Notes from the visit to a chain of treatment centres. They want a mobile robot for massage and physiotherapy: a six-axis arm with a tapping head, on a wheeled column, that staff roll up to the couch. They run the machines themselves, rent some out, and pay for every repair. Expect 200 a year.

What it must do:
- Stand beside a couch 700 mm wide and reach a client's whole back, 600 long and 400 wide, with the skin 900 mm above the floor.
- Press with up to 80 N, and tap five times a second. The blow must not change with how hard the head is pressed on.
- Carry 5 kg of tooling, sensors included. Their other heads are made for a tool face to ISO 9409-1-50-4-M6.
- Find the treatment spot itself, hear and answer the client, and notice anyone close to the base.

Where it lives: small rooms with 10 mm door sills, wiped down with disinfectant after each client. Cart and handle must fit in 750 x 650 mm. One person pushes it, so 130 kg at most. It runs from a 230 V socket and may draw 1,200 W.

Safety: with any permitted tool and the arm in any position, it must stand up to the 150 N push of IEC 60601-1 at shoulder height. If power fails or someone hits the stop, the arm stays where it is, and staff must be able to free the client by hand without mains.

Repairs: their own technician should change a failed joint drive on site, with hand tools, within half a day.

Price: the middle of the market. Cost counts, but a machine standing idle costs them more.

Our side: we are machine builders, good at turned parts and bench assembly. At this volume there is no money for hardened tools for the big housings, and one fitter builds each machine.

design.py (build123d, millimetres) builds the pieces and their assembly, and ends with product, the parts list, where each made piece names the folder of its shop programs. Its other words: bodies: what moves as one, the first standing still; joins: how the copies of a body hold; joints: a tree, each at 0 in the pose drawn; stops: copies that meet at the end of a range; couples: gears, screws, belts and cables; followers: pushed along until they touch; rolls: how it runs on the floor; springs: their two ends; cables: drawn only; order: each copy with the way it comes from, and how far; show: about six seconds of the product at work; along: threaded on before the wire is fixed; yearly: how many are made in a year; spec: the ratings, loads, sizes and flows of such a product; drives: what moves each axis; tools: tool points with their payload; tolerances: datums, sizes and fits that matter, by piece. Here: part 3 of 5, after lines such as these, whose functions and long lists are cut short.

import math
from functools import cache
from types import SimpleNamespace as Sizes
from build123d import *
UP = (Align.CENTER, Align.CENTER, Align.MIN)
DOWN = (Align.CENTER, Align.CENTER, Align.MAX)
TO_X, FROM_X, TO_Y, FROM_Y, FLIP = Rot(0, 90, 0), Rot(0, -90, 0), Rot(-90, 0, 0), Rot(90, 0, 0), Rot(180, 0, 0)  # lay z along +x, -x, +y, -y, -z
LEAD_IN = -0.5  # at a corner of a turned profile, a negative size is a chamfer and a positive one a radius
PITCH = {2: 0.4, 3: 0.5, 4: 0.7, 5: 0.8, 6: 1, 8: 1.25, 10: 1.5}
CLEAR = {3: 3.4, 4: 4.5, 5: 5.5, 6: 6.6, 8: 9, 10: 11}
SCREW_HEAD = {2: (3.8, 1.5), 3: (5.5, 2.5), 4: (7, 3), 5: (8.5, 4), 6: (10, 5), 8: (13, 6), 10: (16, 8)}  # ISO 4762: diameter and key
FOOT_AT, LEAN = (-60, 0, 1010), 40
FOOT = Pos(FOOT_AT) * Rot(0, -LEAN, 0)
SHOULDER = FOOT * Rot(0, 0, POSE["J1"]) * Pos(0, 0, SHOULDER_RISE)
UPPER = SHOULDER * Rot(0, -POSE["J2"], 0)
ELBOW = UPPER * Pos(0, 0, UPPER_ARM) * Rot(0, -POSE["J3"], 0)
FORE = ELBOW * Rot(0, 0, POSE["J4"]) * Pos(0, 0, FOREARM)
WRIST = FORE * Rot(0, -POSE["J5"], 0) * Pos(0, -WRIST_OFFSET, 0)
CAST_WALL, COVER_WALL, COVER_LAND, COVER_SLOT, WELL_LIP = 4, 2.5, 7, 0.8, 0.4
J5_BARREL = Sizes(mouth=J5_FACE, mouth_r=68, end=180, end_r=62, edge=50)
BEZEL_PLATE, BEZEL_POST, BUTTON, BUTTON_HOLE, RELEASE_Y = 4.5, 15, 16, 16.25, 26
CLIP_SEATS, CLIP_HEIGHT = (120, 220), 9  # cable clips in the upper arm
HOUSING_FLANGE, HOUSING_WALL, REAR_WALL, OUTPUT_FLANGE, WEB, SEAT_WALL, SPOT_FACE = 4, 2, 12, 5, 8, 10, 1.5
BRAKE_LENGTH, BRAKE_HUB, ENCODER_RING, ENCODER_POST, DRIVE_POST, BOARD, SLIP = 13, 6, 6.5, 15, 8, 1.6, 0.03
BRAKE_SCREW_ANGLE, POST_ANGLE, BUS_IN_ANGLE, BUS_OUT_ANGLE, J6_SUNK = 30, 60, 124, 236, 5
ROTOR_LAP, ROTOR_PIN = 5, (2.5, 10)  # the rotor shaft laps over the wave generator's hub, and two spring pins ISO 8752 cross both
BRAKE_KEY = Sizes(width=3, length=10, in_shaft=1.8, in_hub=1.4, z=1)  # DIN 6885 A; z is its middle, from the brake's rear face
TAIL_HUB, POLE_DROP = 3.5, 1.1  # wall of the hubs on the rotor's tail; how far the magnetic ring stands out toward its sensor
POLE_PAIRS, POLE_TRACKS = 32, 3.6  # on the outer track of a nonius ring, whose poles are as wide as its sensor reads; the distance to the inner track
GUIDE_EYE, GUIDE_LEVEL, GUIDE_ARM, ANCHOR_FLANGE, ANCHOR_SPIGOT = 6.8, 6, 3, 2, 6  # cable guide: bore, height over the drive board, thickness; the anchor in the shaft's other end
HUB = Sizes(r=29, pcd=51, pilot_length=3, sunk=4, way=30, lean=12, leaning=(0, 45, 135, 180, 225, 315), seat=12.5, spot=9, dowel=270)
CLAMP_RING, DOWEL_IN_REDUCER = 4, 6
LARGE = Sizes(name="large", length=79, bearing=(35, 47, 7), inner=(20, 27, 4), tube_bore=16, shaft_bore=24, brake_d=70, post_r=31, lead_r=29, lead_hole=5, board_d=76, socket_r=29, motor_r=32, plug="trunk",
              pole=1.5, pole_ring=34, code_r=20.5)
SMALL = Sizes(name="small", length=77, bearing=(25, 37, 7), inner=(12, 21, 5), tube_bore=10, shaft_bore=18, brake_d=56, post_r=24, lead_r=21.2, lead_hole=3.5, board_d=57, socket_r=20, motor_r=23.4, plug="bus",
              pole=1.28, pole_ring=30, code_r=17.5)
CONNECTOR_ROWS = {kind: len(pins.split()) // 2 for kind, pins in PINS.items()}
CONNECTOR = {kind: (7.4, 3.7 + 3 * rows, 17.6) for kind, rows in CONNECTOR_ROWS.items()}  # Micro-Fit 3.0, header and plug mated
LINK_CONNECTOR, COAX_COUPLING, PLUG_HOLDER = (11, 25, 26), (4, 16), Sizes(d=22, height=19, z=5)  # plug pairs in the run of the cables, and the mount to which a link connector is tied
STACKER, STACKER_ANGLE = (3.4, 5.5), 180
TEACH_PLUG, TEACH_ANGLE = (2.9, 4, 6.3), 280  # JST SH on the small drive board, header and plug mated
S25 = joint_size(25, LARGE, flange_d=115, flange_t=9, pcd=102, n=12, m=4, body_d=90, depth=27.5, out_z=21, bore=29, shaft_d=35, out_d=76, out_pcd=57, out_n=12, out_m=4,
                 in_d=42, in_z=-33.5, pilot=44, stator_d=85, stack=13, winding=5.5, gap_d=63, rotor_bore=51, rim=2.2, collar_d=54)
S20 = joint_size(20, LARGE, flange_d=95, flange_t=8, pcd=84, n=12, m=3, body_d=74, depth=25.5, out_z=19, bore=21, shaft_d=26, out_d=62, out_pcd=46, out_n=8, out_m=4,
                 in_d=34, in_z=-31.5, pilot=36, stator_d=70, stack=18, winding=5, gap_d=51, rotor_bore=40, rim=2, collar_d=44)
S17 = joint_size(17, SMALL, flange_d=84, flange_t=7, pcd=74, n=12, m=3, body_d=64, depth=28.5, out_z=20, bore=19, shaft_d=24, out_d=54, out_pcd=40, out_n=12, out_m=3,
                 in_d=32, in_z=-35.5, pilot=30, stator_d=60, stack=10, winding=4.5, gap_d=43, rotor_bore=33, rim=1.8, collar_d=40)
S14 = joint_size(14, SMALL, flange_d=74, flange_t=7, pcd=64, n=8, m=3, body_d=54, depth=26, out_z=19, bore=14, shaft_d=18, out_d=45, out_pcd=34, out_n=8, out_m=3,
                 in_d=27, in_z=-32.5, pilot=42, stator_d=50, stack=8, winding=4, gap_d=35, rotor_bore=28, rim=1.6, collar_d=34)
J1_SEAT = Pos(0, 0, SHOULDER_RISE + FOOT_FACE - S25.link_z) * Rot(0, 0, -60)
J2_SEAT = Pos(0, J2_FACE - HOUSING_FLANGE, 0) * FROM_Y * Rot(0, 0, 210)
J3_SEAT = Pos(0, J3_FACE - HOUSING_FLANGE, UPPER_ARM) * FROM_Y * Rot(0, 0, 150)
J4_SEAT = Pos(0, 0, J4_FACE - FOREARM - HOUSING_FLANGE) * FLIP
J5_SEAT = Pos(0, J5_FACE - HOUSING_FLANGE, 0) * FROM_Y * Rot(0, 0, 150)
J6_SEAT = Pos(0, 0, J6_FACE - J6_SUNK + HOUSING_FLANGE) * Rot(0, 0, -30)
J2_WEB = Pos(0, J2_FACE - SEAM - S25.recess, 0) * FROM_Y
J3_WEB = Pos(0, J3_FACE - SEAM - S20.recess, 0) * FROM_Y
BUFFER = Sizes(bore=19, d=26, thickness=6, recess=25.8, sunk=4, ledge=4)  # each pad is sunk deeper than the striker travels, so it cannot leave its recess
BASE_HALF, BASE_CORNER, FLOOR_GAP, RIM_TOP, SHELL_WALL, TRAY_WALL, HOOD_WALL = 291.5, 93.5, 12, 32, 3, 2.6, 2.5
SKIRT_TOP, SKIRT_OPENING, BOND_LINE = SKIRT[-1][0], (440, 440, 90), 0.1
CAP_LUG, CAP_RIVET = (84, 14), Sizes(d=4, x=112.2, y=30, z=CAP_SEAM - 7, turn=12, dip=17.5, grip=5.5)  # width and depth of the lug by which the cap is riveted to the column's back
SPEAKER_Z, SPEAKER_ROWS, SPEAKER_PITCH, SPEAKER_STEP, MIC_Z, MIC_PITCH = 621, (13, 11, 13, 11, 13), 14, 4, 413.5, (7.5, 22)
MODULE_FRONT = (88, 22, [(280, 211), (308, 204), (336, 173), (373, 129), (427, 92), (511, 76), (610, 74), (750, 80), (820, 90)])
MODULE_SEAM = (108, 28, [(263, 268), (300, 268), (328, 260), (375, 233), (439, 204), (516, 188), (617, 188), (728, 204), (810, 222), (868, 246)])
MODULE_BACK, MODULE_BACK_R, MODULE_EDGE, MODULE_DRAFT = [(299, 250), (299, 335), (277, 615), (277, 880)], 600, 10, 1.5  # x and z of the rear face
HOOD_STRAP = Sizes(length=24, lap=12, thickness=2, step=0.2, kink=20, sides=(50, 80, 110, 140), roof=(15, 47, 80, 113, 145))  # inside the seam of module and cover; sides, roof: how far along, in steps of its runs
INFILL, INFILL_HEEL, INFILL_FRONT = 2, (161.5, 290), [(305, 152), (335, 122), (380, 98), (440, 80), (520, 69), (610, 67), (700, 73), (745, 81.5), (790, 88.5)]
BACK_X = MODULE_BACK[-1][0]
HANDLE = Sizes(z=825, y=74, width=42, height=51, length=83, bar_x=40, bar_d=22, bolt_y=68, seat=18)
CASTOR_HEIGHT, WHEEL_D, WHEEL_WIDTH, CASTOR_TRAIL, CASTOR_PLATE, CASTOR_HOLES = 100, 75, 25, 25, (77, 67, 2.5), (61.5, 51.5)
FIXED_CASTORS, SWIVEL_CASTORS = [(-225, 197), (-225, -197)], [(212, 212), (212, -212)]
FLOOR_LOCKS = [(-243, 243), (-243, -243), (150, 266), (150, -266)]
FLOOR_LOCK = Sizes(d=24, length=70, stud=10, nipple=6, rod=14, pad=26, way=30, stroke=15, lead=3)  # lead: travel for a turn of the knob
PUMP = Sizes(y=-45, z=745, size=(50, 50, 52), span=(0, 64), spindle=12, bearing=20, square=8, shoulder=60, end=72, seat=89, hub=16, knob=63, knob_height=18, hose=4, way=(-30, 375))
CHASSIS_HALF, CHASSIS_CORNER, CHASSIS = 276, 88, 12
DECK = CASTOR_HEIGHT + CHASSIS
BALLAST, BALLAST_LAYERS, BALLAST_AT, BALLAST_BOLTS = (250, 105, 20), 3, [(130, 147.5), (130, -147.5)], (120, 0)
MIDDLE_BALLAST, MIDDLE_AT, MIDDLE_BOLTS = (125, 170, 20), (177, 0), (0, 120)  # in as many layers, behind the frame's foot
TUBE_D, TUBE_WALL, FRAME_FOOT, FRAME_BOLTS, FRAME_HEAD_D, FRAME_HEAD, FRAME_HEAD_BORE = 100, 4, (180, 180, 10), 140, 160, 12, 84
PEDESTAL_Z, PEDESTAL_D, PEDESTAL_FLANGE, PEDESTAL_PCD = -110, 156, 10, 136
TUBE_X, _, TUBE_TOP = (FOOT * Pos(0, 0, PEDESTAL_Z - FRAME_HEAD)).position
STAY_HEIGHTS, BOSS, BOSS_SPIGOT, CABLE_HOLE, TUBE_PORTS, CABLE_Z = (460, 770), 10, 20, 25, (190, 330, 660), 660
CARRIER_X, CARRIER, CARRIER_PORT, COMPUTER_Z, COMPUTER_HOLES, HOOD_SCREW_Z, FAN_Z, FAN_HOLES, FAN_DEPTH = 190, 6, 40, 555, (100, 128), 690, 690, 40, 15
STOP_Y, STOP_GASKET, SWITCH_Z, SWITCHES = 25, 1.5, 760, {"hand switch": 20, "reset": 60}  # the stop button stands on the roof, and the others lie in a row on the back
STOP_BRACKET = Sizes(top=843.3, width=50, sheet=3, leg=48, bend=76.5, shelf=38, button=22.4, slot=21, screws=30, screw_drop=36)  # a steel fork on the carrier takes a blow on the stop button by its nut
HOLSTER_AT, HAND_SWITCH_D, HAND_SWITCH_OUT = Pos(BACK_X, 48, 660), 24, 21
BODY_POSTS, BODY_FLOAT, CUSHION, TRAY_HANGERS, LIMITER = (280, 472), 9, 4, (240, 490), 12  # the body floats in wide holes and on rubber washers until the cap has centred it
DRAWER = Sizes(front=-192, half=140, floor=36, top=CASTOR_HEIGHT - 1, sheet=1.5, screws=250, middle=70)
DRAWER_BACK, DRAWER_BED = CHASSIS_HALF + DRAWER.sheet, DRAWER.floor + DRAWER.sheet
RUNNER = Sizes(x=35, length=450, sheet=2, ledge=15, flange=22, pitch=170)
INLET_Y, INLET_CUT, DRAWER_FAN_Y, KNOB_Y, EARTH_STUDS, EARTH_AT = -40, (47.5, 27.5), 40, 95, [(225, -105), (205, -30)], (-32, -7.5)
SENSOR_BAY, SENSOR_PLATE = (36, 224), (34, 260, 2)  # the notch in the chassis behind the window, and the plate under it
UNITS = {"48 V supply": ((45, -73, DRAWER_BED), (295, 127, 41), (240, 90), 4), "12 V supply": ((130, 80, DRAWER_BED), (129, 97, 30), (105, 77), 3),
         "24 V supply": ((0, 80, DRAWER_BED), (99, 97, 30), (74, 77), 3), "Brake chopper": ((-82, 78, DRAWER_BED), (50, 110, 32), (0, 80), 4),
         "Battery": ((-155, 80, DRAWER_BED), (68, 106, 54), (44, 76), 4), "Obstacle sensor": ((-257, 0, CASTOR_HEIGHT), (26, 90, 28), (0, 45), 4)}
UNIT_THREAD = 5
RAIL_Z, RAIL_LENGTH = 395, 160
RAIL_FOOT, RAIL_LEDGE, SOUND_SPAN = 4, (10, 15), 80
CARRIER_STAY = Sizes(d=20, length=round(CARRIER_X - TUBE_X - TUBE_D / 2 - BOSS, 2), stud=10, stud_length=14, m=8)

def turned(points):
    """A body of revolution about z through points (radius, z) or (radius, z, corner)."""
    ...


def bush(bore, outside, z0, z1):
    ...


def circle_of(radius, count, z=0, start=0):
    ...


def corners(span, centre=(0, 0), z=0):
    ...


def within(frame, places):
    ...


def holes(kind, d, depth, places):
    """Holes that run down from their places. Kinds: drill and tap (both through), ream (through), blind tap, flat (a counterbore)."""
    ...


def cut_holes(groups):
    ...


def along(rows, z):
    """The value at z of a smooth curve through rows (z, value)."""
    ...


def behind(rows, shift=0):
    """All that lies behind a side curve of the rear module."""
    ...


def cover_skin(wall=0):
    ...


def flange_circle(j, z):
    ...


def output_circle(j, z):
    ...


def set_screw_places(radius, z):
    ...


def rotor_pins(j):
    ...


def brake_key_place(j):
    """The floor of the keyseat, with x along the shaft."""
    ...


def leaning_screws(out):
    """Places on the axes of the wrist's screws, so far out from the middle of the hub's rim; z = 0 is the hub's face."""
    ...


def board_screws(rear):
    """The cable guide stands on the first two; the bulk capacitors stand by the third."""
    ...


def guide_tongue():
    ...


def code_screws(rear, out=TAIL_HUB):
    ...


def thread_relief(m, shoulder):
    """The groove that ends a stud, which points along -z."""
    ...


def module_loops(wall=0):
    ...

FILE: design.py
def hood_straps():
    """On the inside of the seam: x lies along it, and z points inward."""
    _, flute, seam = module_loops(HOOD_WALL + BOND_LINE)
    places = []
    flute[1], seam[1] = [[run[0] + (run[-1] - run[0]) * k / 160 for k in range(161)] for run in (flute[1], seam[1])]
    for run, k in [(5, 1), *[(1, k) for k in HOOD_STRAP.roof], *[(7, k) for k in HOOD_STRAP.sides], *[(3, -1 - k) for k in HOOD_STRAP.sides]]:
        at, way = seam[run][k], (seam[run][k + 1] - seam[run][k - 1]).normalized()
        inward = Vector(1, 0).cross(way).normalized()
        wings = [flute[run][k] - at, Vector(1, 0) + inward * math.tan(math.radians(MODULE_DRAFT))]
        front, rear = [(w - way * w.dot(way)).normalized() for w in wings]
        places.append(Plane(at, x_dir=way, z_dir=front + rear).location)
    return places


def make_hood_strap():  # bonded inside both shells
    s = HOOD_STRAP
    rise = s.lap * math.tan(math.radians(s.kink / 2))
    with BuildPart() as strap:
        with BuildSketch(Plane.YZ):
            Polygon((-s.lap, rise - s.step), (-1, -s.step), (0, 0), (s.lap, rise), (s.lap, rise + s.thickness), (0, s.thickness), (-s.lap, rise + s.thickness), align=None)
        extrude(amount=s.length / 2, both=True)
    return strap.part


def on_back(y, z, x=BACK_X):
    return Pos(x, y, z) * TO_X


def hood_screws(x):
    return [on_back(s * HANDLE.bolt_y, z, x) for z in (HANDLE.z, HOOD_SCREW_Z) for s in (1, -1)]


def grille():
    return [Pos(0, 0)] + circle_of(9, 6) + circle_of(18, 12)


def rear_cover_holes():
    fan = on_back(0, FAN_Z)
    return [holes("drill", d, HOOD_WALL, places) for d, places in ((LIMITER, hood_screws(BACK_X)), (BUTTON_HOLE, [on_back(y, SWITCH_Z) for y in SWITCHES.values()]),
                                                                   (PUMP.hub + 4, [on_back(PUMP.y, PUMP.z)]), (6, within(fan, grille())), (CLEAR[4], within(fan, corners((FAN_HOLES, FAN_HOLES)))))]


def make_rear_cover():
    with BuildPart() as cover:
        add(cover_skin() & behind(MODULE_SEAM[2]))
        add(cover_skin(HOOD_WALL), mode=Mode.SUBTRACT)
        cut_holes(rear_cover_holes())
    return cover.part


def make_holster():  # for the patient's hand switch, bonded on the rear cover
    bore = HAND_SWITCH_D / 2 + 0.5
    with BuildPart() as holster:
        with BuildSketch():
            Rectangle(HAND_SWITCH_OUT, bore, align=(Align.MIN, Align.CENTER))
            with Locations((HAND_SWITCH_OUT, 0)):
                Circle(bore + 3)
                Circle(bore, mode=Mode.SUBTRACT)
        extrude(amount=-20)
        chamfer(holster.faces().sort_by(Axis.Z)[-1].inner_wires()[0].edges(), 1)
        Box(HOOD_WALL, 36, 20, align=(Align.MIN, Align.CENTER, Align.MAX))
    return holster.part


def infill_edges():
    """Height, front x and rear x of the infill's cheeks, which lap 10 inside the rear module."""
    low, high = INFILL_FRONT[0][0], INFILL_FRONT[-1][0]
    return [(z, along(INFILL_FRONT, z), along(MODULE_FRONT[2], z) + 10) for z in (low + (high - low) * k / 60 for k in range(61))]


def make_infill():
    half, corner, rows = MODULE_FRONT
    edges, bottom, inset = infill_edges(), rows[0][0], HOOD_WALL + BOND_LINE
    with BuildPart() as infill:
        with BuildSketch(Plane.YZ), Locations((0, bottom + 400)):
            RectangleRounded(2 * (half - inset), 800 - 2 * inset, corner - inset)
            offset(amount=-INFILL, mode=Mode.SUBTRACT)
        extrude(amount=BACK_X)
        with BuildSketch(Plane.XZ.offset(-half)):
            with BuildLine():
                front, rear = Spline([(x, z) for z, x, _ in edges]), Spline([(x, z) for z, _, x in edges])
                Line(front @ 1, rear @ 1)
                Polyline(front @ 0, INFILL_HEEL, (INFILL_HEEL[0], bottom), (edges[0][2], bottom), rear @ 0)
            make_face()
        extrude(amount=2 * half, dir=(0, -1, 0), mode=Mode.INTERSECT)
    return infill.part


def handle_casting(stock=0):
    """x = 0 is the rear cover, z = 0 the parting."""
    h = HANDLE
    with BuildPart() as handle:
        with BuildSketch(), Locations(((h.length - 12) / 2, h.y), ((h.length - 12) / 2, -h.y)):
            Rectangle(h.length + 12, h.width)
        extrude(amount=h.height / 2, both=True, taper=2)
        fillet(handle.edges().filter_by(Axis.Y).group_by(Axis.Z)[-1].group_by(Axis.X)[-1], 12)
        fillet([e for e in handle.edges() if abs(e.center().Z) > 1 and e.center().X > 0 and e.bounding_box().size.Y < 5 or e.center().Z < 1 - h.height / 2 and e.center().X > h.length - 5], 3)
        with Locations((h.bar_x, 0, 0)):
            Cylinder(h.bar_d / 2, 2 * h.y, rotation=(90, 0, 0))
        for lean in ((2, -2) if stock else (0,)):
            split(bisect_by=Plane(Pos(-stock, 0, 0) * Rot(0, 90 + lean, 0)))
    return handle.part


def handle_holes():
    places = [Pos(HANDLE.length, s * HANDLE.bolt_y, 0) * TO_X for s in (1, -1)]
    return [holes("drill", CLEAR[8], HANDLE.length, places), holes("flat", 14, HANDLE.length - HANDLE.seat, places)]


def make_handle():
    with BuildPart() as handle:
        add(handle_casting())
        cut_holes(handle_holes())
    return handle.part


# ======== Frame of the cart


def castor_screws(z):
    return [p for centre in FIXED_CASTORS + SWIVEL_CASTORS for p in corners(CASTOR_HOLES, centre, z)]


def unit_screws(name, sheet):
    (x, y, z), _, span, _ = UNITS[name]
    return [p * FLIP for p in corners(span, (x, y), z - sheet)]


def rail_screws(z):
    """In the frame of the rail."""
    return corners((0, RAIL_LENGTH - 40), z=z)


def ballast_bolts(z):
    return [p for centre in BALLAST_AT for p in corners(BALLAST_BOLTS, centre, z)] + corners(MIDDLE_BOLTS, MIDDLE_AT, z)


def runner_places():
    return [Pos(RUNNER.x, 0, CASTOR_HEIGHT) * Rot(0, 0, angle) * Pos(0, DRAWER.half + 1) for angle in (0, 180)]


def runner_screws(z):
    return [Pos(k * RUNNER.pitch, RUNNER.flange / 2 + RUNNER.sheet, z) * FLIP for k in (-1, 0, 1)]


def drawer_screws(x):
    return [on_back(s * DRAWER.screws / 2, CASTOR_HEIGHT + CHASSIS / 2, x) for s in (1, -1)]


def sensor_plate_screws(z):
    return [p * FLIP for p in corners((0, SENSOR_PLATE[1] - 16), UNITS["Obstacle sensor"][0], z)]


def chassis_holes():
    below = [p for runner in runner_places() for p in within(runner, runner_screws(0))] + sensor_plate_screws(CASTOR_HEIGHT) + [Pos(*EARTH_AT, CASTOR_HEIGHT) * FLIP]
    through = (("tap", 8, castor_screws(DECK) + ballast_bolts(DECK) + corners(TRAY_HANGERS, z=DECK)), ("tap", 10, corners((FRAME_BOLTS, FRAME_BOLTS), (TUBE_X, 0), DECK)), ("tap", 5, below),
               ("drill", BODY_FLOAT, corners(BODY_POSTS, z=DECK)), ("tap", FLOOR_LOCK.stud, [Pos(x, y, DECK) for x, y in FLOOR_LOCKS]))
    return [holes(kind, d, CHASSIS, places) for kind, d, places in through] + [holes("blind tap", 4, 10, drawer_screws(CHASSIS_HALF))]


def make_chassis():
    with BuildPart() as plate:
        with BuildSketch(Plane.XY.offset(CASTOR_HEIGHT)):
            RectangleRounded(2 * CHASSIS_HALF, 2 * CHASSIS_HALF, CHASSIS_CORNER)
            with Locations((-CHASSIS_HALF, 0)):
                RectangleRounded(2 * SENSOR_BAY[0], SENSOR_BAY[1], 8, mode=Mode.SUBTRACT)
            with Locations((TUBE_X, 0)):
                Circle(CARRIER_PORT / 2, mode=Mode.SUBTRACT)
        extrude(amount=CHASSIS)
        cut_holes(chassis_holes())
    return plate.part


def make_sensor_plate():
    """It lets the obstacle sensor down through the chassis."""
    length, width, sheet = SENSOR_PLATE
    with BuildPart() as plate:
        with BuildSketch(Plane(UNITS["Obstacle sensor"][0])):
            RectangleRounded(length, width, 5)
        extrude(amount=-sheet)
        cut_holes([holes("drill", CLEAR[5], sheet, sensor_plate_screws(CASTOR_HEIGHT - sheet)), holes("drill", CLEAR[4], sheet, unit_screws("Obstacle sensor", sheet))])
    return plate.part


def ballast_holes(size=BALLAST, bolts=BALLAST_BOLTS):
    return [holes("drill", CLEAR[8], size[2], corners(bolts, z=size[2]))]


def make_ballast(size=BALLAST, bolts=BALLAST_BOLTS):
    with BuildPart() as plate:
        with BuildSketch():
            RectangleRounded(*size[:2], 15)
        extrude(amount=size[2])
        cut_holes(ballast_holes(size, bolts))
    return plate.part


def make_frame_foot():
    with BuildPart() as plate:
        with BuildSketch():
            RectangleRounded(*FRAME_FOOT[:2], 15)
            Circle(CARRIER_PORT / 2, mode=Mode.SUBTRACT)
            with GridLocations(FRAME_BOLTS, FRAME_BOLTS, 2, 2):
                Circle(CLEAR[10] / 2, mode=Mode.SUBTRACT)
        extrude(amount=FRAME_FOOT[2])
    return plate.part


def sound_screws(z, out=0):
    return [Pos(-TUBE_D / 2 - out, 0, z + dz) * FROM_X for dz in (-SOUND_SPAN / 2, SOUND_SPAN / 2)]


def tube_holes():
    return [holes("drill", BOSS_SPIGOT, 8, [Pos(TUBE_D / 2, 0, z) * TO_X for z in STAY_HEIGHTS]), holes("drill", CABLE_HOLE, 8, [Pos(TUBE_D / 2, 0, z) * TO_X for z in TUBE_PORTS]),
            holes("tap", 4, TUBE_WALL + 1, sound_screws(SPEAKER_Z) + sound_screws(MIC_Z))]


def make_frame_tube():
    with BuildPart() as tube:
        add(Rot(0, 0, 90) * bush(TUBE_D - 2 * TUBE_WALL, TUBE_D, DECK + FRAME_FOOT[2], TUBE_TOP + TUBE_D))
        split(bisect_by=Plane(Pos(0, 0, TUBE_TOP) * Rot(0, -LEAN, 0)), keep=Keep.BOTTOM)
        cut_holes(tube_holes())
    return tube.part


def frame_head_holes():
    return [holes("tap", 8, FRAME_HEAD, circle_of(PEDESTAL_PCD / 2, 4, PEDESTAL_Z, 45)), holes("ream", 6, FRAME_HEAD, circle_of(PEDESTAL_PCD / 2, 2, PEDESTAL_Z, 90))]


def make_frame_head():
    with BuildPart() as plate:
        add(bush(FRAME_HEAD_BORE, FRAME_HEAD_D, PEDESTAL_Z - FRAME_HEAD, PEDESTAL_Z))
        cut_holes(frame_head_holes())
    return plate.part


def weld_boss_profile():
    return [(0, -5), (BOSS_SPIGOT / 2 - 0.1, -5, LEAD_IN), (BOSS_SPIGOT / 2 - 0.1, BOSS, LEAD_IN), (0, BOSS)]


def weld_boss_holes():
    return [holes("tap", CARRIER_STAY.stud, BOSS + 5, [Pos(0, 0, BOSS)])]


def make_weld_boss():
    with BuildPart() as boss:
        add(turned(weld_boss_profile()))
        cut_holes(weld_boss_holes())
    return boss.part


def post_profile(p):
    return [(0, -p.stud_length), (p.stud / 2, -p.stud_length, -0.8), (p.stud / 2, 0), (p.d / 2, 0, LEAD_IN), (p.d / 2, p.length, LEAD_IN), (0, p.length)]


def post_holes(p):
    """The tapped end, and a cross hole for a tommy bar."""
    return [holes("blind tap", p.m, 2 * p.m, [Pos(0, 0, p.length)]), holes("drill", 5, p.d, [Pos(p.d / 2, 0, p.length - 32) * TO_X])]


def make_post(p):
    with BuildPart() as post:
        add(Rot(0, 0, 90) * turned(post_profile(p)))
        add(thread_relief(p.stud, 0), mode=Mode.SUBTRACT)
        cut_holes(post_holes(p))
    return post.part


def stop_bracket_screws(z):
    return corners((STOP_BRACKET.screws, 0), (0, -STOP_BRACKET.screw_drop), z)


def stop_slot(start=0):
    """In the bracket's shelf, whose outer corner lies at y = start."""
    b = STOP_BRACKET
    with BuildSketch() as slot, Locations((0, start + b.button + b.shelf / 2)):
        SlotCenterToCenter(b.shelf, b.slot, rotation=90)
    return slot.sketch


def make_stop_bracket():
    """It lies as the carrier does, on its front; y = 0 is the outer corner of its bend."""
    b, t = STOP_BRACKET, STOP_BRACKET.sheet
    shelf = Pos(0, 0, -t) * Rot(b.bend, 0, 0)
    end = [tuple((shelf * Pos(0, b.shelf, z)).position)[1:] for z in (0, t)]
    section = [(-b.leg, -t), (0, -t), *end, (-t * math.tan(math.radians(b.bend / 2)), 0), (-b.leg, 0)]
    with BuildPart() as bracket:
        extrude(Plane.YZ * bent(section, t, [1], [4]), amount=b.width / 2, both=True)
        extrude(shelf * stop_slot(), amount=t + 1, both=True, mode=Mode.SUBTRACT)
        cut_holes([holes("drill", CLEAR[5], t, stop_bracket_screws(0))])
    return bracket.part


def carrier_holes():
    """The carrier lies flat here: its x is the product's y, its y the product's z."""
    fives = [Pos(p.position.Y, RAIL_Z, CARRIER) for p in rail_screws(0)] + within(Pos(STOP_Y, STOP_BRACKET.top), stop_bracket_screws(CARRIER))
    return [holes("tap", 4, CARRIER, corners(COMPUTER_HOLES, (0, COMPUTER_Z), CARRIER) + corners(PUMP.span, (PUMP.y, PUMP.z), CARRIER)), holes("tap", 5, CARRIER, fives)]


def make_carrier():
    low, high = RAIL_Z - 20, HANDLE.z + 12
    with BuildPart() as plate:
        with BuildSketch():
            with Locations((0, (low + high) / 2)):
                RectangleRounded(2 * HANDLE.bolt_y + 24, high - low, 12)
            with Locations(*[(0, z) for z in STAY_HEIGHTS], *[(p.position.Y, p.position.Z) for p in hood_screws(0)]):
                Circle(CLEAR[8] / 2, mode=Mode.SUBTRACT)
            with Locations((0, CABLE_Z)):
                Circle(CARRIER_PORT / 2, mode=Mode.SUBTRACT)
        extrude(amount=CARRIER)
        cut_holes(carrier_holes())
    return plate.part


def drawer_floor_holes():
    with BuildSketch() as cutouts:
        for name, ((_, _, z), _, _, m) in UNITS.items():
            if z == DRAWER_BED:
                with Locations(*[tuple(p.position)[:2] for p in unit_screws(name, 0)]):
                    Circle(CLEAR[m] / 2)
        with Locations(*EARTH_STUDS):
            Circle(CLEAR[5] / 2)
    return cutouts.sketch


def drawer_back_holes():
    """Seen from behind: the product's y and z."""
    with BuildSketch() as cutouts:
        with Locations((INLET_Y, DRAWER.middle)):
            RectangleRounded(*INLET_CUT, 1)
        with Locations((DRAWER_FAN_Y, DRAWER.middle)):
            with Locations(*grille()):
                Circle(3)
            with GridLocations(FAN_HOLES, FAN_HOLES, 2, 2):
                Circle(CLEAR[4] / 2)
        with Locations((KNOB_Y, DRAWER.middle), *[tuple(p.position)[1:] for p in drawer_screws(0)]):
            Circle(CLEAR[4] / 2)
    return cutouts.sketch


def bent(points, sheet, outside, inside):
    """The section of a bent sheet; outside and inside number the corners of its bends."""
    with BuildSketch() as section:
        Polygon(*points, align=None)
        for numbers, radius in ((outside, 2 * sheet), (inside, sheet)):
            fillet([section.vertices().sort_by_distance(points[k])[0] for k in numbers], radius)
    return section.sketch


def make_power_drawer():
    """It holds all that is on mains voltage. The chassis is its lid, and air comes in at its open front."""
    half, floor, top, t = DRAWER.half, DRAWER.floor, DRAWER.top, DRAWER.sheet
    channel = [(-half, floor), (half, floor), (half, top), (half - t, top), (half - t, DRAWER_BED), (t - half, DRAWER_BED), (t - half, top), (-half, top)]
    back = [(0, floor), (DRAWER_BACK, floor), (DRAWER_BACK, DECK), (CHASSIS_HALF, DECK), (CHASSIS_HALF, DRAWER_BED), (0, DRAWER_BED)]
    with BuildPart() as drawer:
        extrude(Plane.YZ.offset(DRAWER.front) * bent(channel, t, (0, 1), (4, 5)), amount=DRAWER_BACK - 2 * t - DRAWER.front, dir=(1, 0, 0))
        extrude(Plane.XZ * bent(back, t, [1], [4]), amount=half - 2 * t, both=True)
        extrude(Pos(0, 0, floor) * drawer_floor_holes(), amount=t, dir=(0, 0, 1), mode=Mode.SUBTRACT)
        extrude(Plane.YZ.offset(CHASSIS_HALF) * drawer_back_holes(), amount=t, dir=(1, 0, 0), mode=Mode.SUBTRACT)
    return drawer.part


def make_drawer_runner():
    """z = 0 is the underside of the chassis, and +y points away from the drawer."""
    r, t, drop = RUNNER, RUNNER.sheet, DRAWER.floor - CASTOR_HEIGHT
    section = [(-r.ledge, drop - t), (t, drop - t), (t, -t), (r.flange, -t), (r.flange, 0), (0, 0), (0, drop), (-r.ledge, drop)]
    with BuildPart() as runner:
        extrude(Plane.YZ * bent(section, t, (1, 5), (2, 6)), amount=r.length / 2, both=True)
        cut_holes([holes("drill", CLEAR[5], t, runner_screws(-t))])
    return runner.part


# ======== Bought units and standard parts


def make_castor_plate(swivel):
    """z = 0 is the floor."""
    with BuildPart() as plate:
        with BuildSketch(Plane.XY.offset(CASTOR_HEIGHT)):
            RectangleRounded(*CASTOR_PLATE[:2], 6)
            with GridLocations(*CASTOR_HOLES, 2, 2):
                Circle(4.25, mode=Mode.SUBTRACT)
        extrude(amount=-CASTOR_PLATE[2])
        if swivel:  # ball race and king pin
            add(turned([(0, 78), (8, 78), (8, 80), (5, 80), (5, 84), (24, 84), (24, CASTOR_HEIGHT), (0, CASTOR_HEIGHT)]))
        else:
            add(make_castor_fork(0, CASTOR_HEIGHT))
    return plate.part


def make_castor_fork(trail, top):
    with BuildPart() as fork:
        with BuildSketch(Plane.XZ) as cheek:
            Polygon((-16, top), (trail - 9, WHEEL_D / 2 - 9), (trail + 9, WHEEL_D / 2 - 9), (16, top), align=None)
            fillet(cheek.vertices().group_by(Axis.Y)[0], 7)
        extrude(amount=WHEEL_WIDTH / 2 + 3, both=True)
        with Locations((0, 0, top - 3.8)):
            Box(100, WHEEL_WIDTH + 0.6, top, align=DOWN, mode=Mode.SUBTRACT)
        with Locations((trail, 0, WHEEL_D / 2)):
            Cylinder(4, WHEEL_WIDTH + 10, rotation=(90, 0, 0))
        if trail:
            cut_holes([holes("drill", 10.1, 5, [Pos(0, 0, top)])])
    return fork.part


def make_wheel():
    return turned([(4.05, -WHEEL_WIDTH / 2), (WHEEL_D / 2, -WHEEL_WIDTH / 2, 6), (WHEEL_D / 2, WHEEL_WIDTH / 2, 6), (4.05, WHEEL_WIDTH / 2)])


def make_floor_lock():
    """Bought: a spring-return cylinder that is fed through its stud; z = 0 is the floor."""
    k, foot = FLOOR_LOCK, CASTOR_HEIGHT - FLOOR_LOCK.length
    with BuildPart() as cylinder:
        add(turned([(PUMP.hose / 2, CASTOR_HEIGHT - 10), (k.rod / 2 + 0.05, CASTOR_HEIGHT - 10), (k.rod / 2 + 0.05, foot), (k.d / 2, foot, -1), (k.d / 2, CASTOR_HEIGHT), (k.stud / 2, CASTOR_HEIGHT),
                    (k.stud / 2, DECK, -0.8), (3.5, DECK), (3.5, DECK + k.nipple), (PUMP.hose / 2, DECK + k.nipple)]))
        with Locations(*corners((k.d + 7, 0), z=foot)):  # spanner flats
            Box(10, k.d, 10, align=UP, mode=Mode.SUBTRACT)
    return cylinder.part


def make_floor_pad():
    k = FLOOR_LOCK
    return turned([(0, FLOOR_GAP), (k.pad / 2, FLOOR_GAP, 1), (k.pad / 2, FLOOR_GAP + 8), (k.rod / 2, FLOOR_GAP + 10), (k.rod / 2, CASTOR_HEIGHT - 10), (0, CASTOR_HEIGHT - 10)])


def pump_place():
    return Plane.YZ.offset(CARRIER_X).location * Pos(PUMP.y, PUMP.z, CARRIER)


def pump_ports():
    return [Pos(-PUMP.size[0] / 2, 8 * (1.5 - k), 17) * FROM_X for k in range(len(FLOOR_LOCKS))]


def make_pump():
    width, length, height = PUMP.size
    with BuildPart() as pump:
        add(make_eared_box(PUMP.size, PUMP.span))
        with Locations((0, 0, height - PUMP.bearing)):
            Box(width - 8, length - 8, 22, align=DOWN, mode=Mode.SUBTRACT)
        cut_holes([holes("drill", PUMP.spindle + 0.1, PUMP.bearing, [Pos(0, 0, height)]), holes("drill", PUMP.hose, 4, pump_ports())])
    return pump.part


def make_pump_spindle():
    with BuildPart() as spindle:
        add(bush(0, PUMP.spindle, PUMP.size[2] - PUMP.bearing, PUMP.shoulder))
        with Locations((0, 0, PUMP.shoulder)):
            Box(PUMP.square, PUMP.square, PUMP.end - PUMP.shoulder, align=UP)
        cut_holes([holes("tap", 4, 10, [Pos(0, 0, PUMP.end)])])
    return spindle.part


def make_pump_knob():
    """In the frame of the pump. Its long hub reaches in through the rear cover."""
    grip = BACK_X + 2 - CARRIER_X - CARRIER
    with BuildPart() as knob:
        with BuildSketch(Plane.XY.offset(grip)) as star:
            Circle(PUMP.knob / 2)
            with PolarLocations(PUMP.knob / 2 + 4, 7):
                Circle(9, mode=Mode.SUBTRACT)
            fillet(star.vertices(), 3)
        extrude(amount=PUMP.knob_height)
        add(bush(0, PUMP.hub, PUMP.shoulder, grip))
        with Locations((0, 0, PUMP.shoulder)):
            Box(PUMP.square + 0.1, PUMP.square + 0.1, PUMP.end - PUMP.shoulder + 1, align=UP, mode=Mode.SUBTRACT)
        with Locations((0, 0, grip + PUMP.knob_height)):
            CounterBoreHole(CLEAR[4] / 2, 4, grip + PUMP.knob_height - PUMP.seat)
    return knob.part


def make_unit(name):
    """A cased unit with a terminal ledge at one end and tapped holes below."""
    _, (length, width, height), span, m = UNITS[name]
    with BuildPart() as unit:
        Box(length, width, height, align=UP)
        with Locations((length / 2, 0, height)):
            Box(min(34, length / 2), width, height, mode=Mode.SUBTRACT)
        cut_holes([holes("tap", m, UNIT_THREAD, corners(span, z=UNIT_THREAD))])
    return unit.part


def make_din_rail():
    """EN 60715, 35 x 7.5."""
    with BuildPart() as rail:
        with BuildSketch(Plane.XZ):
            Polygon((0, 0), (13.5, 0), (13.5, 6.5), (17.5, 6.5), (17.5, 7.5), (12.5, 7.5), (12.5, 1), (0, 1), align=None)
            mirror(about=Plane.YZ)
        extrude(amount=RAIL_LENGTH / 2, both=True)
        cut_holes([holes("drill", CLEAR[5], 1, rail_screws(1))])
    return rail.part


def make_rail_unit(width, depth, height):
    top, side, (ledge, drop) = RAIL_FOOT + height, depth / 2, RAIL_LEDGE
    with BuildPart() as unit:
        with BuildSketch(Plane.XZ):
            Polygon((0, 7.5), (17.5, 7.5), (17.5, 6.5), (17, 6.5), (17.5, RAIL_FOOT), (side, RAIL_FOOT), (side, top - drop), (side - ledge, top - drop), (side - ledge, top), (0, top), align=None)
            mirror(about=Plane.YZ)
        extrude(amount=width / 2, both=True)
    return unit.part


def make_eared_box(size, span):
    """A cased unit on a 3 mm flange with M4 clearance holes."""
    with BuildPart() as box:
        Box(*size, align=UP)
        fillet(box.edges().filter_by(Axis.Z), 5)
        Box(max(size[0], span[0] + 12), max(size[1], span[1] + 12), 3, align=UP)
        cut_holes([holes("drill", CLEAR[4], 3, corners(span, z=3))])
    return box.part


def make_fan():
    with BuildPart() as fan:
        with BuildSketch():
            RectangleRounded(50, 50, 4)
            Circle(23.5, mode=Mode.SUBTRACT)
            Circle(11)
            with PolarLocations(17, 7):
                Rectangle(16, 1.5, rotation=25)
            with GridLocations(FAN_HOLES, FAN_HOLES, 2, 2):
                Circle(2.15, mode=Mode.SUBTRACT)
        extrude(amount=-FAN_DEPTH)
    return fan.part


def make_mains_inlet():
    """IEC 60320 C14 with switch, fuses and filter; it snaps into the panel."""
    with BuildPart() as inlet:
        Box(INLET_CUT[1] + 4, INLET_CUT[0] + 4, 3, align=UP)
        with BuildSketch():
            RectangleRounded(INLET_CUT[1] - 0.3, INLET_CUT[0] - 0.3, 1.5)
        extrude(amount=-38)
        with Locations((0, 0, -DRAWER.sheet)):
            Box(INLET_CUT[1] + 0.8, 10, 2, align=DOWN)
        with Locations((0, -10, 3)):
            Box(24, 17, 15, align=DOWN, mode=Mode.SUBTRACT)
        with Locations((0, 14, 3)):
            Box(19, 13, 3, align=UP)
    return inlet.part


def make_panel_part(thread, head_d, head, length):
    """A button with a threaded neck; z = 0 is the panel's face."""
    if head_d > 30:  # mushroom head
        top = [(15, 0), (15, 11), (11, 11), (11, head - 19), (head_d / 2, head - 19), (head_d / 2, head, 8)]
    else:
        top = [(head_d / 2, 0), (head_d / 2, head, -0.8)]
    return turned([(0, -length), (thread / 2 - 1, -length), (thread / 2 - 1, -10), (thread / 2, -10), (thread / 2, 0), *top, (0, head)])


def make_hand_switch_socket():
    """GX16: its flange lies behind the panel, at z = 0."""
    return turned([(0, -2), (6.6, -2), (6.6, -11.5), (BUTTON / 2, -11.5), (BUTTON / 2, 0), (9.5, 0), (9.5, 2.5), (8, 2.5), (8, 7.5), (5, 7.5), (5, 12), (0, 12)])


def make_hand_switch_plug():
    """GX16: z = 0 is the mouth of the socket."""
    return turned([(0, -8), (6.5, -8, LEAD_IN), (6.5, 0), (BUTTON / 2, 0), (BUTTON / 2, -5), (9.2, -5), (9.2, 3), (7.5, 3), (7.5, 18), (4, 28), (0, 28)])


def make_hand_switch():
    r = HAND_SWITCH_D / 2
    return turned([(0, -72), (r, -72, 8), (r, 0), (r + 4, 0), (r + 4, 16, 4), (9, 16), (9, 22, 2), (0, 22)])


def make_knob():
    return turned([(2, 0), (5, 0), (5, 7), (10, 8), (10, 13, 2), (0, 13), (0, 8), (2, 8)])


def make_locating_pin(diamond, d=6, shank=10, head=8, play=0.02, press=0.02):
    """The shank is pressed in, and the head slips in. A diamond's head bears only across the line to the other pin, or to the centre."""
    under, over, narrow, wide = (d - play) / 2, (d + press) / 2, 0.37 * d, 0.7 * d
    with BuildPart() as pin:
        add(turned([(0, 0), (under, 0), (under, head, -d / 6), (0, head)]))
        if diamond:
            with BuildSketch():
                Polygon((narrow, 0), (0, wide), (-narrow, 0), (0, -wide), align=None)
            extrude(amount=head, mode=Mode.INTERSECT)
        add(turned([(0, -shank), (over, -shank, -0.3), (over, 0), (0, 0)]))
    return pin.part


def make_nut(m, flats, height, insert=0):
    with BuildPart() as nut:
        with BuildSketch():
            RegularPolygon(flats / 2, 6, major_radius=False)
            Circle(m / 2, mode=Mode.SUBTRACT)
        extrude(amount=height)
        if insert:  # nylon ring
            add(turned([(m / 2, height), (flats / 2 - 0.2, height), (flats / 2 - 0.7, height + insert), (m / 2, height + insert)]))
    return nut.part


def make_standoff(m, length, stud):
    """Hexagonal, male and female."""
    with BuildPart() as standoff:
        with BuildSketch():
            RegularPolygon(SCREW_HEAD[m][0] / 2, 6, major_radius=False)
        extrude(amount=length)
        Cylinder(m / 2, stud, align=DOWN)
        cut_holes([holes("tap", m, min(length - 1, 7), [Pos(0, 0, length)])])
    return standoff.part


def make_screw(m, length, head="cap"):
    (d, key), button = SCREW_HEAD[m], min(0.95 * m, 7)
    top, profile = {"cap": (m, [(m / 2, 0), (d / 2, 0), (d / 2, m, -0.3)]), "button": (0.55 * m, [(m / 2, 0), (button, 0), (button, 0.15 * m), (0.5 * m, 0.55 * m)]),
                    "sunk": (0, [(m / 2, -0.62 * m), (1.12 * m, 0)]), "set": (0, [(m / 2, 0)])}[head]
    with BuildPart() as screw:
        add(turned([(0, -length), (m / 2, -length, -0.3), *profile, (0, top)]))
        with BuildSketch(Plane.XY.offset(top)):
            RegularPolygon({"cap": key, "set": m / 2}.get(head, 0.62 * m) / 2, 6, major_radius=False)
        extrude(amount=-0.45 * m, mode=Mode.SUBTRACT)
    return screw.part


def make_dowel(d, length):
    return turned([(0, 0), (d / 2, 0, -0.3), (d / 2, length, -0.3), (0, length)])


def make_snap_rivet():
    r, grip = CAP_RIVET.d / 2, CAP_RIVET.grip
    return turned([(0, -grip - 3), (r - 0.5, -grip - 3), (r + 0.45, -grip - 0.5), (r, -grip), (r, 0), (4, 0), (4, 1.8, 1.5), (0, 1.8)])


def make_spring_pin():
    d, length = ROTOR_PIN
    with BuildPart() as pin:
        add(turned([(d / 2 - 0.5, -length), (d / 2, -length, -0.3), (d / 2, 0, -0.3), (d / 2 - 0.5, 0)]))
        with Locations((d / 2, 0, 0)):
            Box(d, 0.3, length, align=DOWN, mode=Mode.SUBTRACT)
    return pin.part


def make_link_connector():
    width, length, height = LINK_CONNECTOR
    with BuildPart() as connector:
        Box(width, length, height / 2, align=UP)
        Box(width - 1, length - 2, height, align=UP)
        with Locations((width / 2, 0, height / 2)):  # latch
            Box(3, 3.4, 10)
    return connector.part


def make_plug_holder():
    """In the frame of its link connector."""
    width, length, _ = LINK_CONNECTOR
    with BuildPart() as holder:
        with BuildSketch(Plane.XY.offset(PLUG_HOLDER.z)):
            RectangleRounded(width + 2.4, length + 2.4, 1.2)
            Rectangle(width, length, mode=Mode.SUBTRACT)
        extrude(amount=2.4, both=True)
        with Locations(Pos(-width / 2 - PLUG_HOLDER.height, 0, PLUG_HOLDER.z) * TO_X):
            Cylinder(PLUG_HOLDER.d / 2, 2, align=UP)
            Cylinder(4, PLUG_HOLDER.height, align=UP)
    return holder.part


def make_connector(kind):
    width, length, height = CONNECTOR[kind]
    with BuildPart() as connector:
        Box(width, length, 10, align=UP)
        Box(width - 0.6, length - 3, height, align=UP)
        with Locations((width / 2, 0, 7)):  # latch
            Box(3, 3.4, height - 8, align=UP)
    return connector.part


def make_small_connector(width, length, height):
    with BuildPart() as connector:
        Box(width, length, height, align=UP)
    return connector.part


def make_grommet(hole):
    r = hole / 2
    return turned([(r - 2, -8), (r, -8, -1), (r, 0), (r + 3, 0), (r + 3, 2, 1), (r - 2, 2, 1)])


def make_cable_clip():
    with BuildPart() as clip:
        with BuildSketch(Plane.XZ):
            Rectangle(6, CLIP_HEIGHT, align=(Align.CENTER, Align.MIN))
            with Locations((0, CLIP_HEIGHT)):
                Circle(5.6)
                Circle(4.4, mode=Mode.SUBTRACT)
        extrude(amount=2, both=True)
        Box(20, 20, 2, align=UP)
    return clip.part


def make_buffer():
    return bush(BUFFER.bore, BUFFER.d, 0, BUFFER.thickness)


def make_earth_tag():
    with BuildPart() as tag:
        with BuildSketch():
            with Locations((6, 0)):
                SlotCenterToCenter(12, 10)
            Circle(2.65, mode=Mode.SUBTRACT)
        extrude(amount=1)
    return tag.part


# ======== Where each copy sits, what it moves with, and the order of assembly

PIECES, PLACES, BODIES, JOINS, ORDER, JOINTS, COUPLES, DRIVES = {}, {}, {"cart": []}, [], [], [], [], []

WHITE, WHITE_PLASTIC, BLACK, ALUMINIUM, STEEL, FRAME_GREY = "#f2f2f2 paint", "#f2f2f2 plastic", "black plastic", "aluminium 6061-T6", "mild steel S235", "dark grey paint"
PUSH_BUTTON = f"flush push button {BUTTON}, momentary, with plug-in socket, 24 V 3 A"
LIFT_SET = f"hydraulic lift set: self-locking screw pump with four separate pistons and an end switch at full stroke, hoses, and four spring-return cylinders with rubber pads, {FLOOR_LOCK.stroke} mm, 1500 N each"


def made(name, material, finish, **more):
    PIECES[name] = {"folder": name.lower().replace(" ", "_"), "material": material, "finish": finish, **more}
    return name


def bought(name, what, finish, grams, **more):
    PIECES[name] = {"bought": what, "finish": finish, "grams": grams, **more}
    return name


def standard(name, what, **more):
    PIECES[name] = {"bought": what, **more}
    return name


def point(frame, x=0, y=0, z=0):
    return [round(v, 3) for v in (frame * Pos(x, y, z)).position]


def heading(frame, x=0, y=0, z=1):
    return [round(v, 6) for v in ((frame * Pos(x, y, z)).position - frame.position).normalized()]


def tapped(m, depth, places, male=False, pitch=None):
    return [{"male": male, "d": m, "pitch": pitch or PITCH[m], "from": point(p), "to": point(p, z=-depth)} for p in places]


def copy(name, body, place):
    PLACES.setdefault(name, []).append(place)
    BODIES.setdefault(body, []).append(f"{name}-{len(PLACES[name])}")
    return BODIES[body][-1]


def copies(name, part):
    return [place * part for place in PLACES[name]]


class Bench:
    """The steps that put a group together. Each piece comes along the z of its place, from the far side if its travel is negative."""

    def __init__(self, body, frame=Pos(), steps=None):
        self.body, self.frame, self.steps = body, frame, [] if steps is None else steps

    def put(self, names, travel=0, way=Pos(), path=None):
        move = {"from": heading(self.frame * way, z=travel), "travel": abs(travel)} if travel else {}
        self.steps.append({"put": names, **({"path": [list(Vector(point(self.frame, *leg)) - self.frame.position) for leg in path]} if path else move)})

    def place(self, name, at=Pos(), body=None):
        return copy(name, body or self.body, self.frame * at)

    def fit(self, name, at=Pos(), travel=0, way=None, body=None, path=None, **joins):
        places = at if isinstance(at, list) else [at]
        names, batches = [self.place(name, p, body) for p in places], {}
        for one, p in zip(names, places):
            batches.setdefault(tuple(heading(p if way is None else way)), (p if way is None else way, []))[1].append(one)
            JOINS.extend([one, other, kind] for kind, other in joins.items())
        for p, batch in batches.values():
            self.put(batch, travel, p, path)
        return names if isinstance(at, list) else names[0]

    def screw(self, m, length, places, head="cap", body=None, grade="", **more):
        # every screw and stud in metal goes in with medium thread locker, which no join names
        norm = {"cap": "ISO4762", "button": "ISO7380", "sunk": "ISO10642", "set": "ISO4026"}[head]
        self.fit(standard(f"M{m}x{length} {head} screw", f"{norm} M{m}x{length}{grade}", **more), places, length + 8, body=body)

    def standoffs(self, m, length, stud, places):
        threads = tapped(m, stud, [Pos()], male=True) + tapped(m, min(length - 1, 7), [Pos(0, 0, length)])
        self.fit(bought(f"M{m}x{length} standoff", f"hexagon standoff M{m} x {length}, male and female, stud {stud}", "brass", round(0.02 * m * m * length, 1), threads=threads), places, 25)

    def take(self, name, group, travel=0, way=Pos()):
        ORDER.append({"group": name, "steps": group.steps})
        self.put(["@" + name], travel, way)


def hinge(name, on, moves, frame, **more):
    JOINTS.append({"name": name, "type": "hinge", "on": on, "moves": moves, "at": point(frame), "axis": heading(frame), **more})


def panel_part(bench, name, what, finish, grams, m, at, wall):
    pitch, height = (1, 3) if m == BUTTON else (1.5, 6)
    bench.fit(bought(name, what, finish, grams, threads=tapped(m, 10, [Pos()], male=True, pitch=pitch)), at, 70)
    bench.fit(bought(f"M{m} panel nut", f"panel nut M{m} x {pitch}", "nickel", round(m * m / 100), threads=tapped(m, height, [Pos(0, 0, height)], pitch=pitch)), at * Pos(0, 0, -wall - height), -55)


def fit_fan(bench, at, wall):
    screws = within(at, corners((FAN_HOLES, FAN_HOLES)))
    bench.fit(bought("Fan", f"axial fan 50 x 50 x {FAN_DEPTH}, 12 V 1.4 W", BLACK, 26), at * Pos(0, 0, -wall), -40)
    bench.screw(4, 25, screws, "button")
    bench.fit(standard("M4 lock nut", "ISO10511 M4"), [p * Pos(0, 0, -wall - FAN_DEPTH) * FLIP for p in screws], 15)


def fit_dowel(bench, d, length, at, host):
    bench.fit(standard(f"{d}x{length} dowel", f"ISO2338 {d}x{length}"), at, length + 10, press=host)  # m6 in H7, pressed in with retaining compound


def fit_grommet(bench, hole, at, host):
    bench.fit(bought(f"Grommet {hole}", f"rubber sleeve grommet for a {hole} hole", "black rubber", round(hole / 8), material="rubber"), at, 20, glue=host)


def drive_board_place(j):
    return Pos(0, 0, j.drive_z + BOARD) * FLIP


def bus_socket(j, angle):
    return Rot(0, 0, angle) * Pos(j.rear.socket_r, 0, j.drive_z) * FLIP


def stacker_place(j):
    return Rot(0, 0, STACKER_ANGLE) * Pos(j.rear.inner[0] / 2 + 7, 0, j.drive_z + BOARD)


def teach_socket(j):
    return Rot(0, 0, TEACH_ANGLE) * Pos(j.rear.post_r, 0, j.drive_z) * FLIP


def motor_socket(j):
    return Pos(j.rear.motor_r, 0, j.drive_z) * FLIP


# By size. The reducer: ratio, largest average torque and repeated peak. The motor: rated torque, speed as run, and current. Grams of the reducer's three parts, of stator and rotor.
RATINGS = {25: Sizes(ratio=160, average=140, peak=217, torque=1.4, rpm=3200, amps=12.3, grams=(1428, 420, 200, 335, 120)),
           20: Sizes(ratio=120, average=64, peak=113, torque=1.25, rpm=3500, amps=12, grams=(938, 276, 120, 248, 92)),
           17: Sizes(ratio=100, average=51, peak=70, torque=0.5, rpm=3000, amps=5.5, grams=(680, 200, 120, 140, 54)),
           14: Sizes(ratio=100, average=14, peak=36, torque=0.25, rpm=3000, amps=3.4, grams=(483, 142, 74, 85, 32))}
# The harness parts between the joints, each time under a cover; z lies along the cable, and a link connector's x points away from the wall that holds it
LINK_LIFT, WEB_BACK = PLUG_HOLDER.height + LINK_CONNECTOR[0] / 2, WEB + SPOT_FACE
LINK_PLUGS = {"shoulder": SHOULDER * Pos(0, J2_WEB.position.Y - WEB_BACK - LINK_LIFT, -50) * Rot(0, 0, -90),
              "elbow": ELBOW * Pos(0, J3_WEB.position.Y - WEB_BACK - LINK_LIFT, 45) * Rot(0, 0, -90) * FLIP,
              "forearm": FORE * Pos(0, J5_BARREL.end - COVER_WALL - LINK_LIFT, -PLUG_HOLDER.z) * Rot(0, 0, -90)}
COAX_PLUGS = {"upper arm": UPPER * Pos(-9, 190, 162), "wrist": WRIST * Pos(0, 30, -70) * FROM_Y}
EFFICIENCY = 0.65  # a joint is rated at what its motor gives through the reducer, or at the reducer's average torque if that is less
CARTRIDGES = {"J1": (S25, FOOT * J1_SEAT), "J2": (S25, UPPER * J2_SEAT), "J3": (S20, UPPER * J3_SEAT), "J4": (S17, FORE * J4_SEAT), "J5": (S14, FORE * J5_SEAT), "J6": (S14, WRIST * J6_SEAT)}


def bearing(number, sizes, side):
    name = f"Bearing {number} {side} ring"
    PIECES[name] = {"bought": f"BEARING {number}" if number in (6801, 6805) else "ball bearing {}, {} x {} x {}".format(number, *sizes), "finish": "steel", "material": "bearing steel 100Cr6"}
    return name


def connector(kind):
    rows = CONNECTOR_ROWS[kind]
    return bought(kind.capitalize() + " connector", f"Micro-Fit 3.0 header and plug, 2 x {rows}, high-current terminals, 10 A a pin", BLACK, 0.75 * rows)


def fit_tie(bench, at, host, body=None):
    tie = bench.place(bought("Cable tie", "nylon cable tie 2.5 x 100, cut off", BLACK, 0.2, material="PA6"), at, body)
    JOINS.append([tie, host, "tie"])
    bench.steps.append({"put": [tie], "in_place": "tied"})


def fit_link_connector(steps, body, wall):
    bench = Bench(body, LINK_PLUGS[body], steps)
    holder = bench.fit(bought("Plug holder", f"self-adhesive stand-off mount {PLUG_HOLDER.d} x {PLUG_HOLDER.height} with releasable cable tie", "white plastic", 2.5), travel=25, way=TO_X, glue=wall)
    link = bench.place(bought("Link connector", "in-line plug pair, Micro-Fit 3.0 2 x 6 at 10 A a pin, with one coaxial contact", BLACK, 8))
    JOINS.append([holder, link, "tie"])
    steps.append({"put": [link], "in_place": "threaded"})


def fit_cartridge(bench, joint, driven, web, sense=1):
    """Builds a joint cartridge aside and puts it into the link on the bench. Its sense is -1 where that link is the one that moves."""
    (j, seat), held, rotor = CARTRIDGES[joint], bench.body, joint + " rotor"
    rating, grams = RATINGS[j.size], RATINGS[j.size].grams
    rear, size, kind, output = j.rear, f"Size {j.size} ", j.rear.name.capitalize() + " ", seat.inverse() * web * Pos(0, 0, -j.link_z)
    reducer = f"strain wave reducer, high-torque hollow unit {j.size} with crossed roller bearing and cross-drilled input hub, {rating.ratio} to 1, {rating.average} N m average, {rating.peak} peak, bore {j.bore}"
    motor = f"frameless motor {j.stator_d} x {j.stack}, bore {j.rotor_bore}, 48 V, {rating.torque} N m at {rating.amps} A, with thermistor"
    brake = f"spring-applied brake {rear.brake_d} x {BRAKE_LENGTH} with keyed hub, 24 V 5 W, {1.2 if rear is LARGE else 0.7} N m"
    main, inner = (6807, 6704) if rear is LARGE else (6805, 6801)

    spindle = Bench(rotor, seat)
    gears = [spindle.place(bought(size + "reducer housing", reducer, "steel", grams[0]), body=held),
             spindle.place(bought(size + "flexspline", reducer, "steel", grams[1], threads=tapped(j.out_m, 1.5 * j.out_m, output_circle(j, j.out_z))), output, driven),
             spindle.place(bought(size + "wave generator", reducer, "steel", grams[2]))]
    spindle.put(gears)
    shaft = spindle.fit(made(size + "rotor shaft", "steel C45", "blackened steel"), travel=-30)
    spindle.fit(bought("Spring pin", "slotted spring pin ISO 8752 {} x {}".format(*ROTOR_PIN), "blackened steel", 0.25, material="spring steel"), rotor_pins(j), 15, press=shaft)
    magnets = spindle.fit(bought(size + "rotor", motor, "nickel", grams[4]), travel=-80, glue=shaft)

    hub = Bench(driven, seat * output)
    flange = hub.fit(made(size + "output flange", "aluminium 7075-T6", "aluminium"))
    tube = hub.fit(made(kind + "output shaft", "stainless steel 304", "stainless steel"), Pos(0, 0, j.out_z), -20, glue=flange)
    anchor = hub.fit(made(kind + "cable anchor", "PA12", WHITE_PLASTIC), Pos(0, 0, j.pilot_z), 20, glue=tube)
    if j.hub:  # a spigot centres, and the pin's diamond head only clocks: here the next link, at the larger sizes the reducer. Its shank, m6 in H7, is set in retaining compound
        hub.fit(bought("Hub pin", "diamond locating pin, hardened, shank 3 m6 x 4, head 3 e7 x 6", "steel", 0.5), Pos(0, 0, j.link_z) * j.dowel, 20, glue=flange)
    else:
        hub.fit(bought("Output pin", "diamond locating pin, hardened, shank 3 m6 x 10, head 3 e7 x 6", "steel", 0.8), Pos(0, 0, j.out_z) * j.dowel * FLIP, 26, glue=flange)

    drive = Bench(held, seat)
    board = drive.fit(made(kind + "drive board", "FR4", "green plastic"), drive_board_place(j))
    drive.fit(connector(rear.plug), [bus_socket(j, BUS_IN_ANGLE), bus_socket(j, BUS_OUT_ANGLE)], 20, solder=board)
    drive.fit(connector("motor"), motor_socket(j), 20, solder=board)
    if rear is SMALL:
        drive.fit(bought("Button connector", "JST SH header and plug, 2 pins", WHITE_PLASTIC, 0.1), teach_socket(j), 20, solder=board)
    drive.fit(bought("Encoder connector", "board-to-board header and socket, 2 x 4 at 1.27, 8 high", BLACK, 0.3), stacker_place(j), 20,
              solder=board)  # its socket half is soldered on the encoder board, and the two plug together

    unit = Bench(held, seat)
    housing = unit.fit(made(size + "motor housing", ALUMINIUM, "aluminium"))
    race = Pos(0, 0, j.wall_z - rear.bearing[2])
    unit.fit(bought(kind + "wave spring", f"wave spring washer for a {rear.bearing[1]} bearing, 3 high when free", "steel", 2), race * Pos(0, 0, -1.5), 90)
    unit.put([unit.place(bearing(main, rear.bearing, "outer"), race), unit.place(bearing(main, rear.bearing, "inner"), race, rotor)], 90)
    JOINS.append([BODIES[rotor][-1], shaft, "press"])
    stator = unit.fit(bought(size + "stator", motor, "copper", grams[3]), travel=80, glue=housing)
    unit.take(joint + " rotor and reducer", spindle, 110)
    key = bought("Brake key", f"parallel key DIN6885 A {BRAKE_KEY.width} x {BRAKE_KEY.width} x {BRAKE_KEY.length}, steel C45", "steel", 0.7)
    unit.fit(key, brake_key_place(j), 4, body=rotor)
    unit.put([unit.place(bought(kind + "brake", brake, "zinc steel", 190 if rear is LARGE else 120, threads=tapped(3, 8, circle_of(rear.post_r, 3, 8, POST_ANGLE))), Pos(0, 0, j.brake_z)),
              unit.place(bought(kind + "brake disc", brake, "steel", 50 if rear is LARGE else 30, threads=tapped(3, TAIL_HUB, set_screw_places(rear.bearing[0] / 2 + TAIL_HUB, -BRAKE_HUB / 2))),
                         Pos(0, 0, j.brake_z), rotor)], -50)
    unit.screw(3, 20, [p * FLIP for p in circle_of(rear.post_r, 3, j.brake_z, BRAKE_SCREW_ANGLE)])
    unit.screw(3, 4, set_screw_places(rear.bearing[0] / 2 + 4, j.brake_z - BRAKE_HUB / 2), "set", rotor)
    unit.put([unit.place(bearing(inner, rear.inner, "outer"), Pos(0, 0, j.tail_z), rotor), unit.place(bearing(inner, rear.inner, "inner"), Pos(0, 0, j.tail_z), driven)], -30)
    JOINS.append([BODIES[rotor][-1], shaft, "press"])
    JOINS.append([BODIES[driven][-1], tube, "glue"])  # this bearing and the output's encoder ring sit in low-strength retaining compound, and a puller frees them
    disc = bought(kind + "motor encoder ring", f"reflective optical code disc on an aluminium hub, bore {rear.bearing[0]}", "aluminium", 8 if rear is LARGE else 6, threads=tapped(2, TAIL_HUB, code_screws(rear)))
    unit.fit(disc, Pos(0, 0, j.ring_z), -30, body=rotor)
    unit.screw(2, 3, within(Pos(0, 0, j.ring_z), code_screws(rear, 3)), "set", rotor)
    unit.take(joint + " output", hub, 150)
    if j.hub:
        unit.screw(j.out_m, 8, within(output, output_circle(j, j.pilot_z - HUB.sunk)), body=driven)
    nonius = f"magnetic nonius ring {rear.pole_ring}, two tracks, {POLE_PAIRS} and {POLE_PAIRS - 1} pole pairs, pole width {rear.pole}, bore {rear.inner[0]}"
    unit.fit(bought(kind + "output encoder ring", nonius, "blackened steel", 6), Pos(0, 0, j.ring_z), -30, body=driven, glue=tube)
    unit.standoffs(3, ENCODER_POST, 6, [p * FLIP for p in circle_of(rear.post_r, 3, j.brake_z, POST_ANGLE)])
    unit.fit(made(kind + "encoder board", "FR4", "green plastic"), Pos(0, 0, j.encoder_z), -30)
    unit.standoffs(3, DRIVE_POST, 6, [p * FLIP for p in circle_of(rear.post_r, 3, j.encoder_z, POST_ANGLE)])
    unit.take(joint + " drive", drive, -40)
    back = Pos(0, 0, j.drive_z) * FLIP
    guide = unit.fit(made(kind + "cable guide", "PA12", WHITE_PLASTIC), back, 30)
    unit.screw(3, 12, within(back * Pos(0, 0, GUIDE_LEVEL), board_screws(rear)[:2]))
    unit.screw(3, 6, within(back, board_screws(rear)[2:]))
    fit_tie(unit, back * guide_tongue(), guide)
    fit_tie(unit, output * Pos(0, 0, j.pilot_z + ANCHOR_FLANGE), anchor, driven)

    link = Bench(held, seat, bench.steps)
    link.take(joint + " cartridge", unit, 150)
    if joint != "J1":
        link.screw(j.m, 22 if j is S25 else 20, flange_circle(j, j.flange_t), grade=" 12.9" if j is S25 else "")
        link.fit(bought(size + "lip seal", f"outward lip seal {j.flange_d} x {j.recess_d} x 4", "black rubber", 4, material="rubber NBR"), Pos(0, 0, J6_SUNK - HOUSING_FLANGE if joint == "J6" else -HOUSING_FLANGE), 50,
                 glue=gears[0] if joint == "J6" else housing)
    hinge(rotor, held, rotor, seat if sense > 0 else seat * FLIP)
    COUPLES.append({"follows": rotor, "drive": joint, "ratio": -rating.ratio, "between": [gears[2], gears[1]], "unit": True})
    rated = min(int(rating.torque * rating.ratio * EFFICIENCY), rating.average)
    DRIVES.append({"joint": joint, "by": [stator, magnets], "rated": rated, "peak": rating.peak, "speed": 6 * rating.rpm // rating.ratio, "brake": True})


def fit_output_screws(bench, j, web, body):
    link, ring = Bench(body, web, bench.steps), CLAMP_RING if j.rear is LARGE else 0
    length = 2 * math.ceil((ring + WEB + OUTPUT_FLANGE + j.out_m) / 2)  # the shortest that engages one diameter
    if ring:
        link.fit(made(f"Size {j.size} clamp ring", "steel C45", "blackened steel"), Pos(0, 0, WEB), 25)
    link.screw(j.out_m, length, leaning_screws(HUB.seat) if j.hub else output_circle(j, WEB + ring), grade=" 12.9" if ring else "")


def fit_cover(bench, name, split):
    bench.fit(made(name, "PC-ABS", WHITE_PLASTIC), split.at, 90)
    bench.screw(3, 8, [split.at * Pos(x, y, COVER_WALL) for x, y in split.screws])


def fit_unit(bench, name, what, finish, grams, sheet=DRAWER.sheet):
    at, _, span, m = UNITS[name]
    bench.fit(bought(name, what, finish, grams, threads=tapped(m, UNIT_THREAD, corners(span, z=UNIT_THREAD))), Pos(at), 80)
    bench.screw(m, 6, unit_screws(name, sheet), "button")
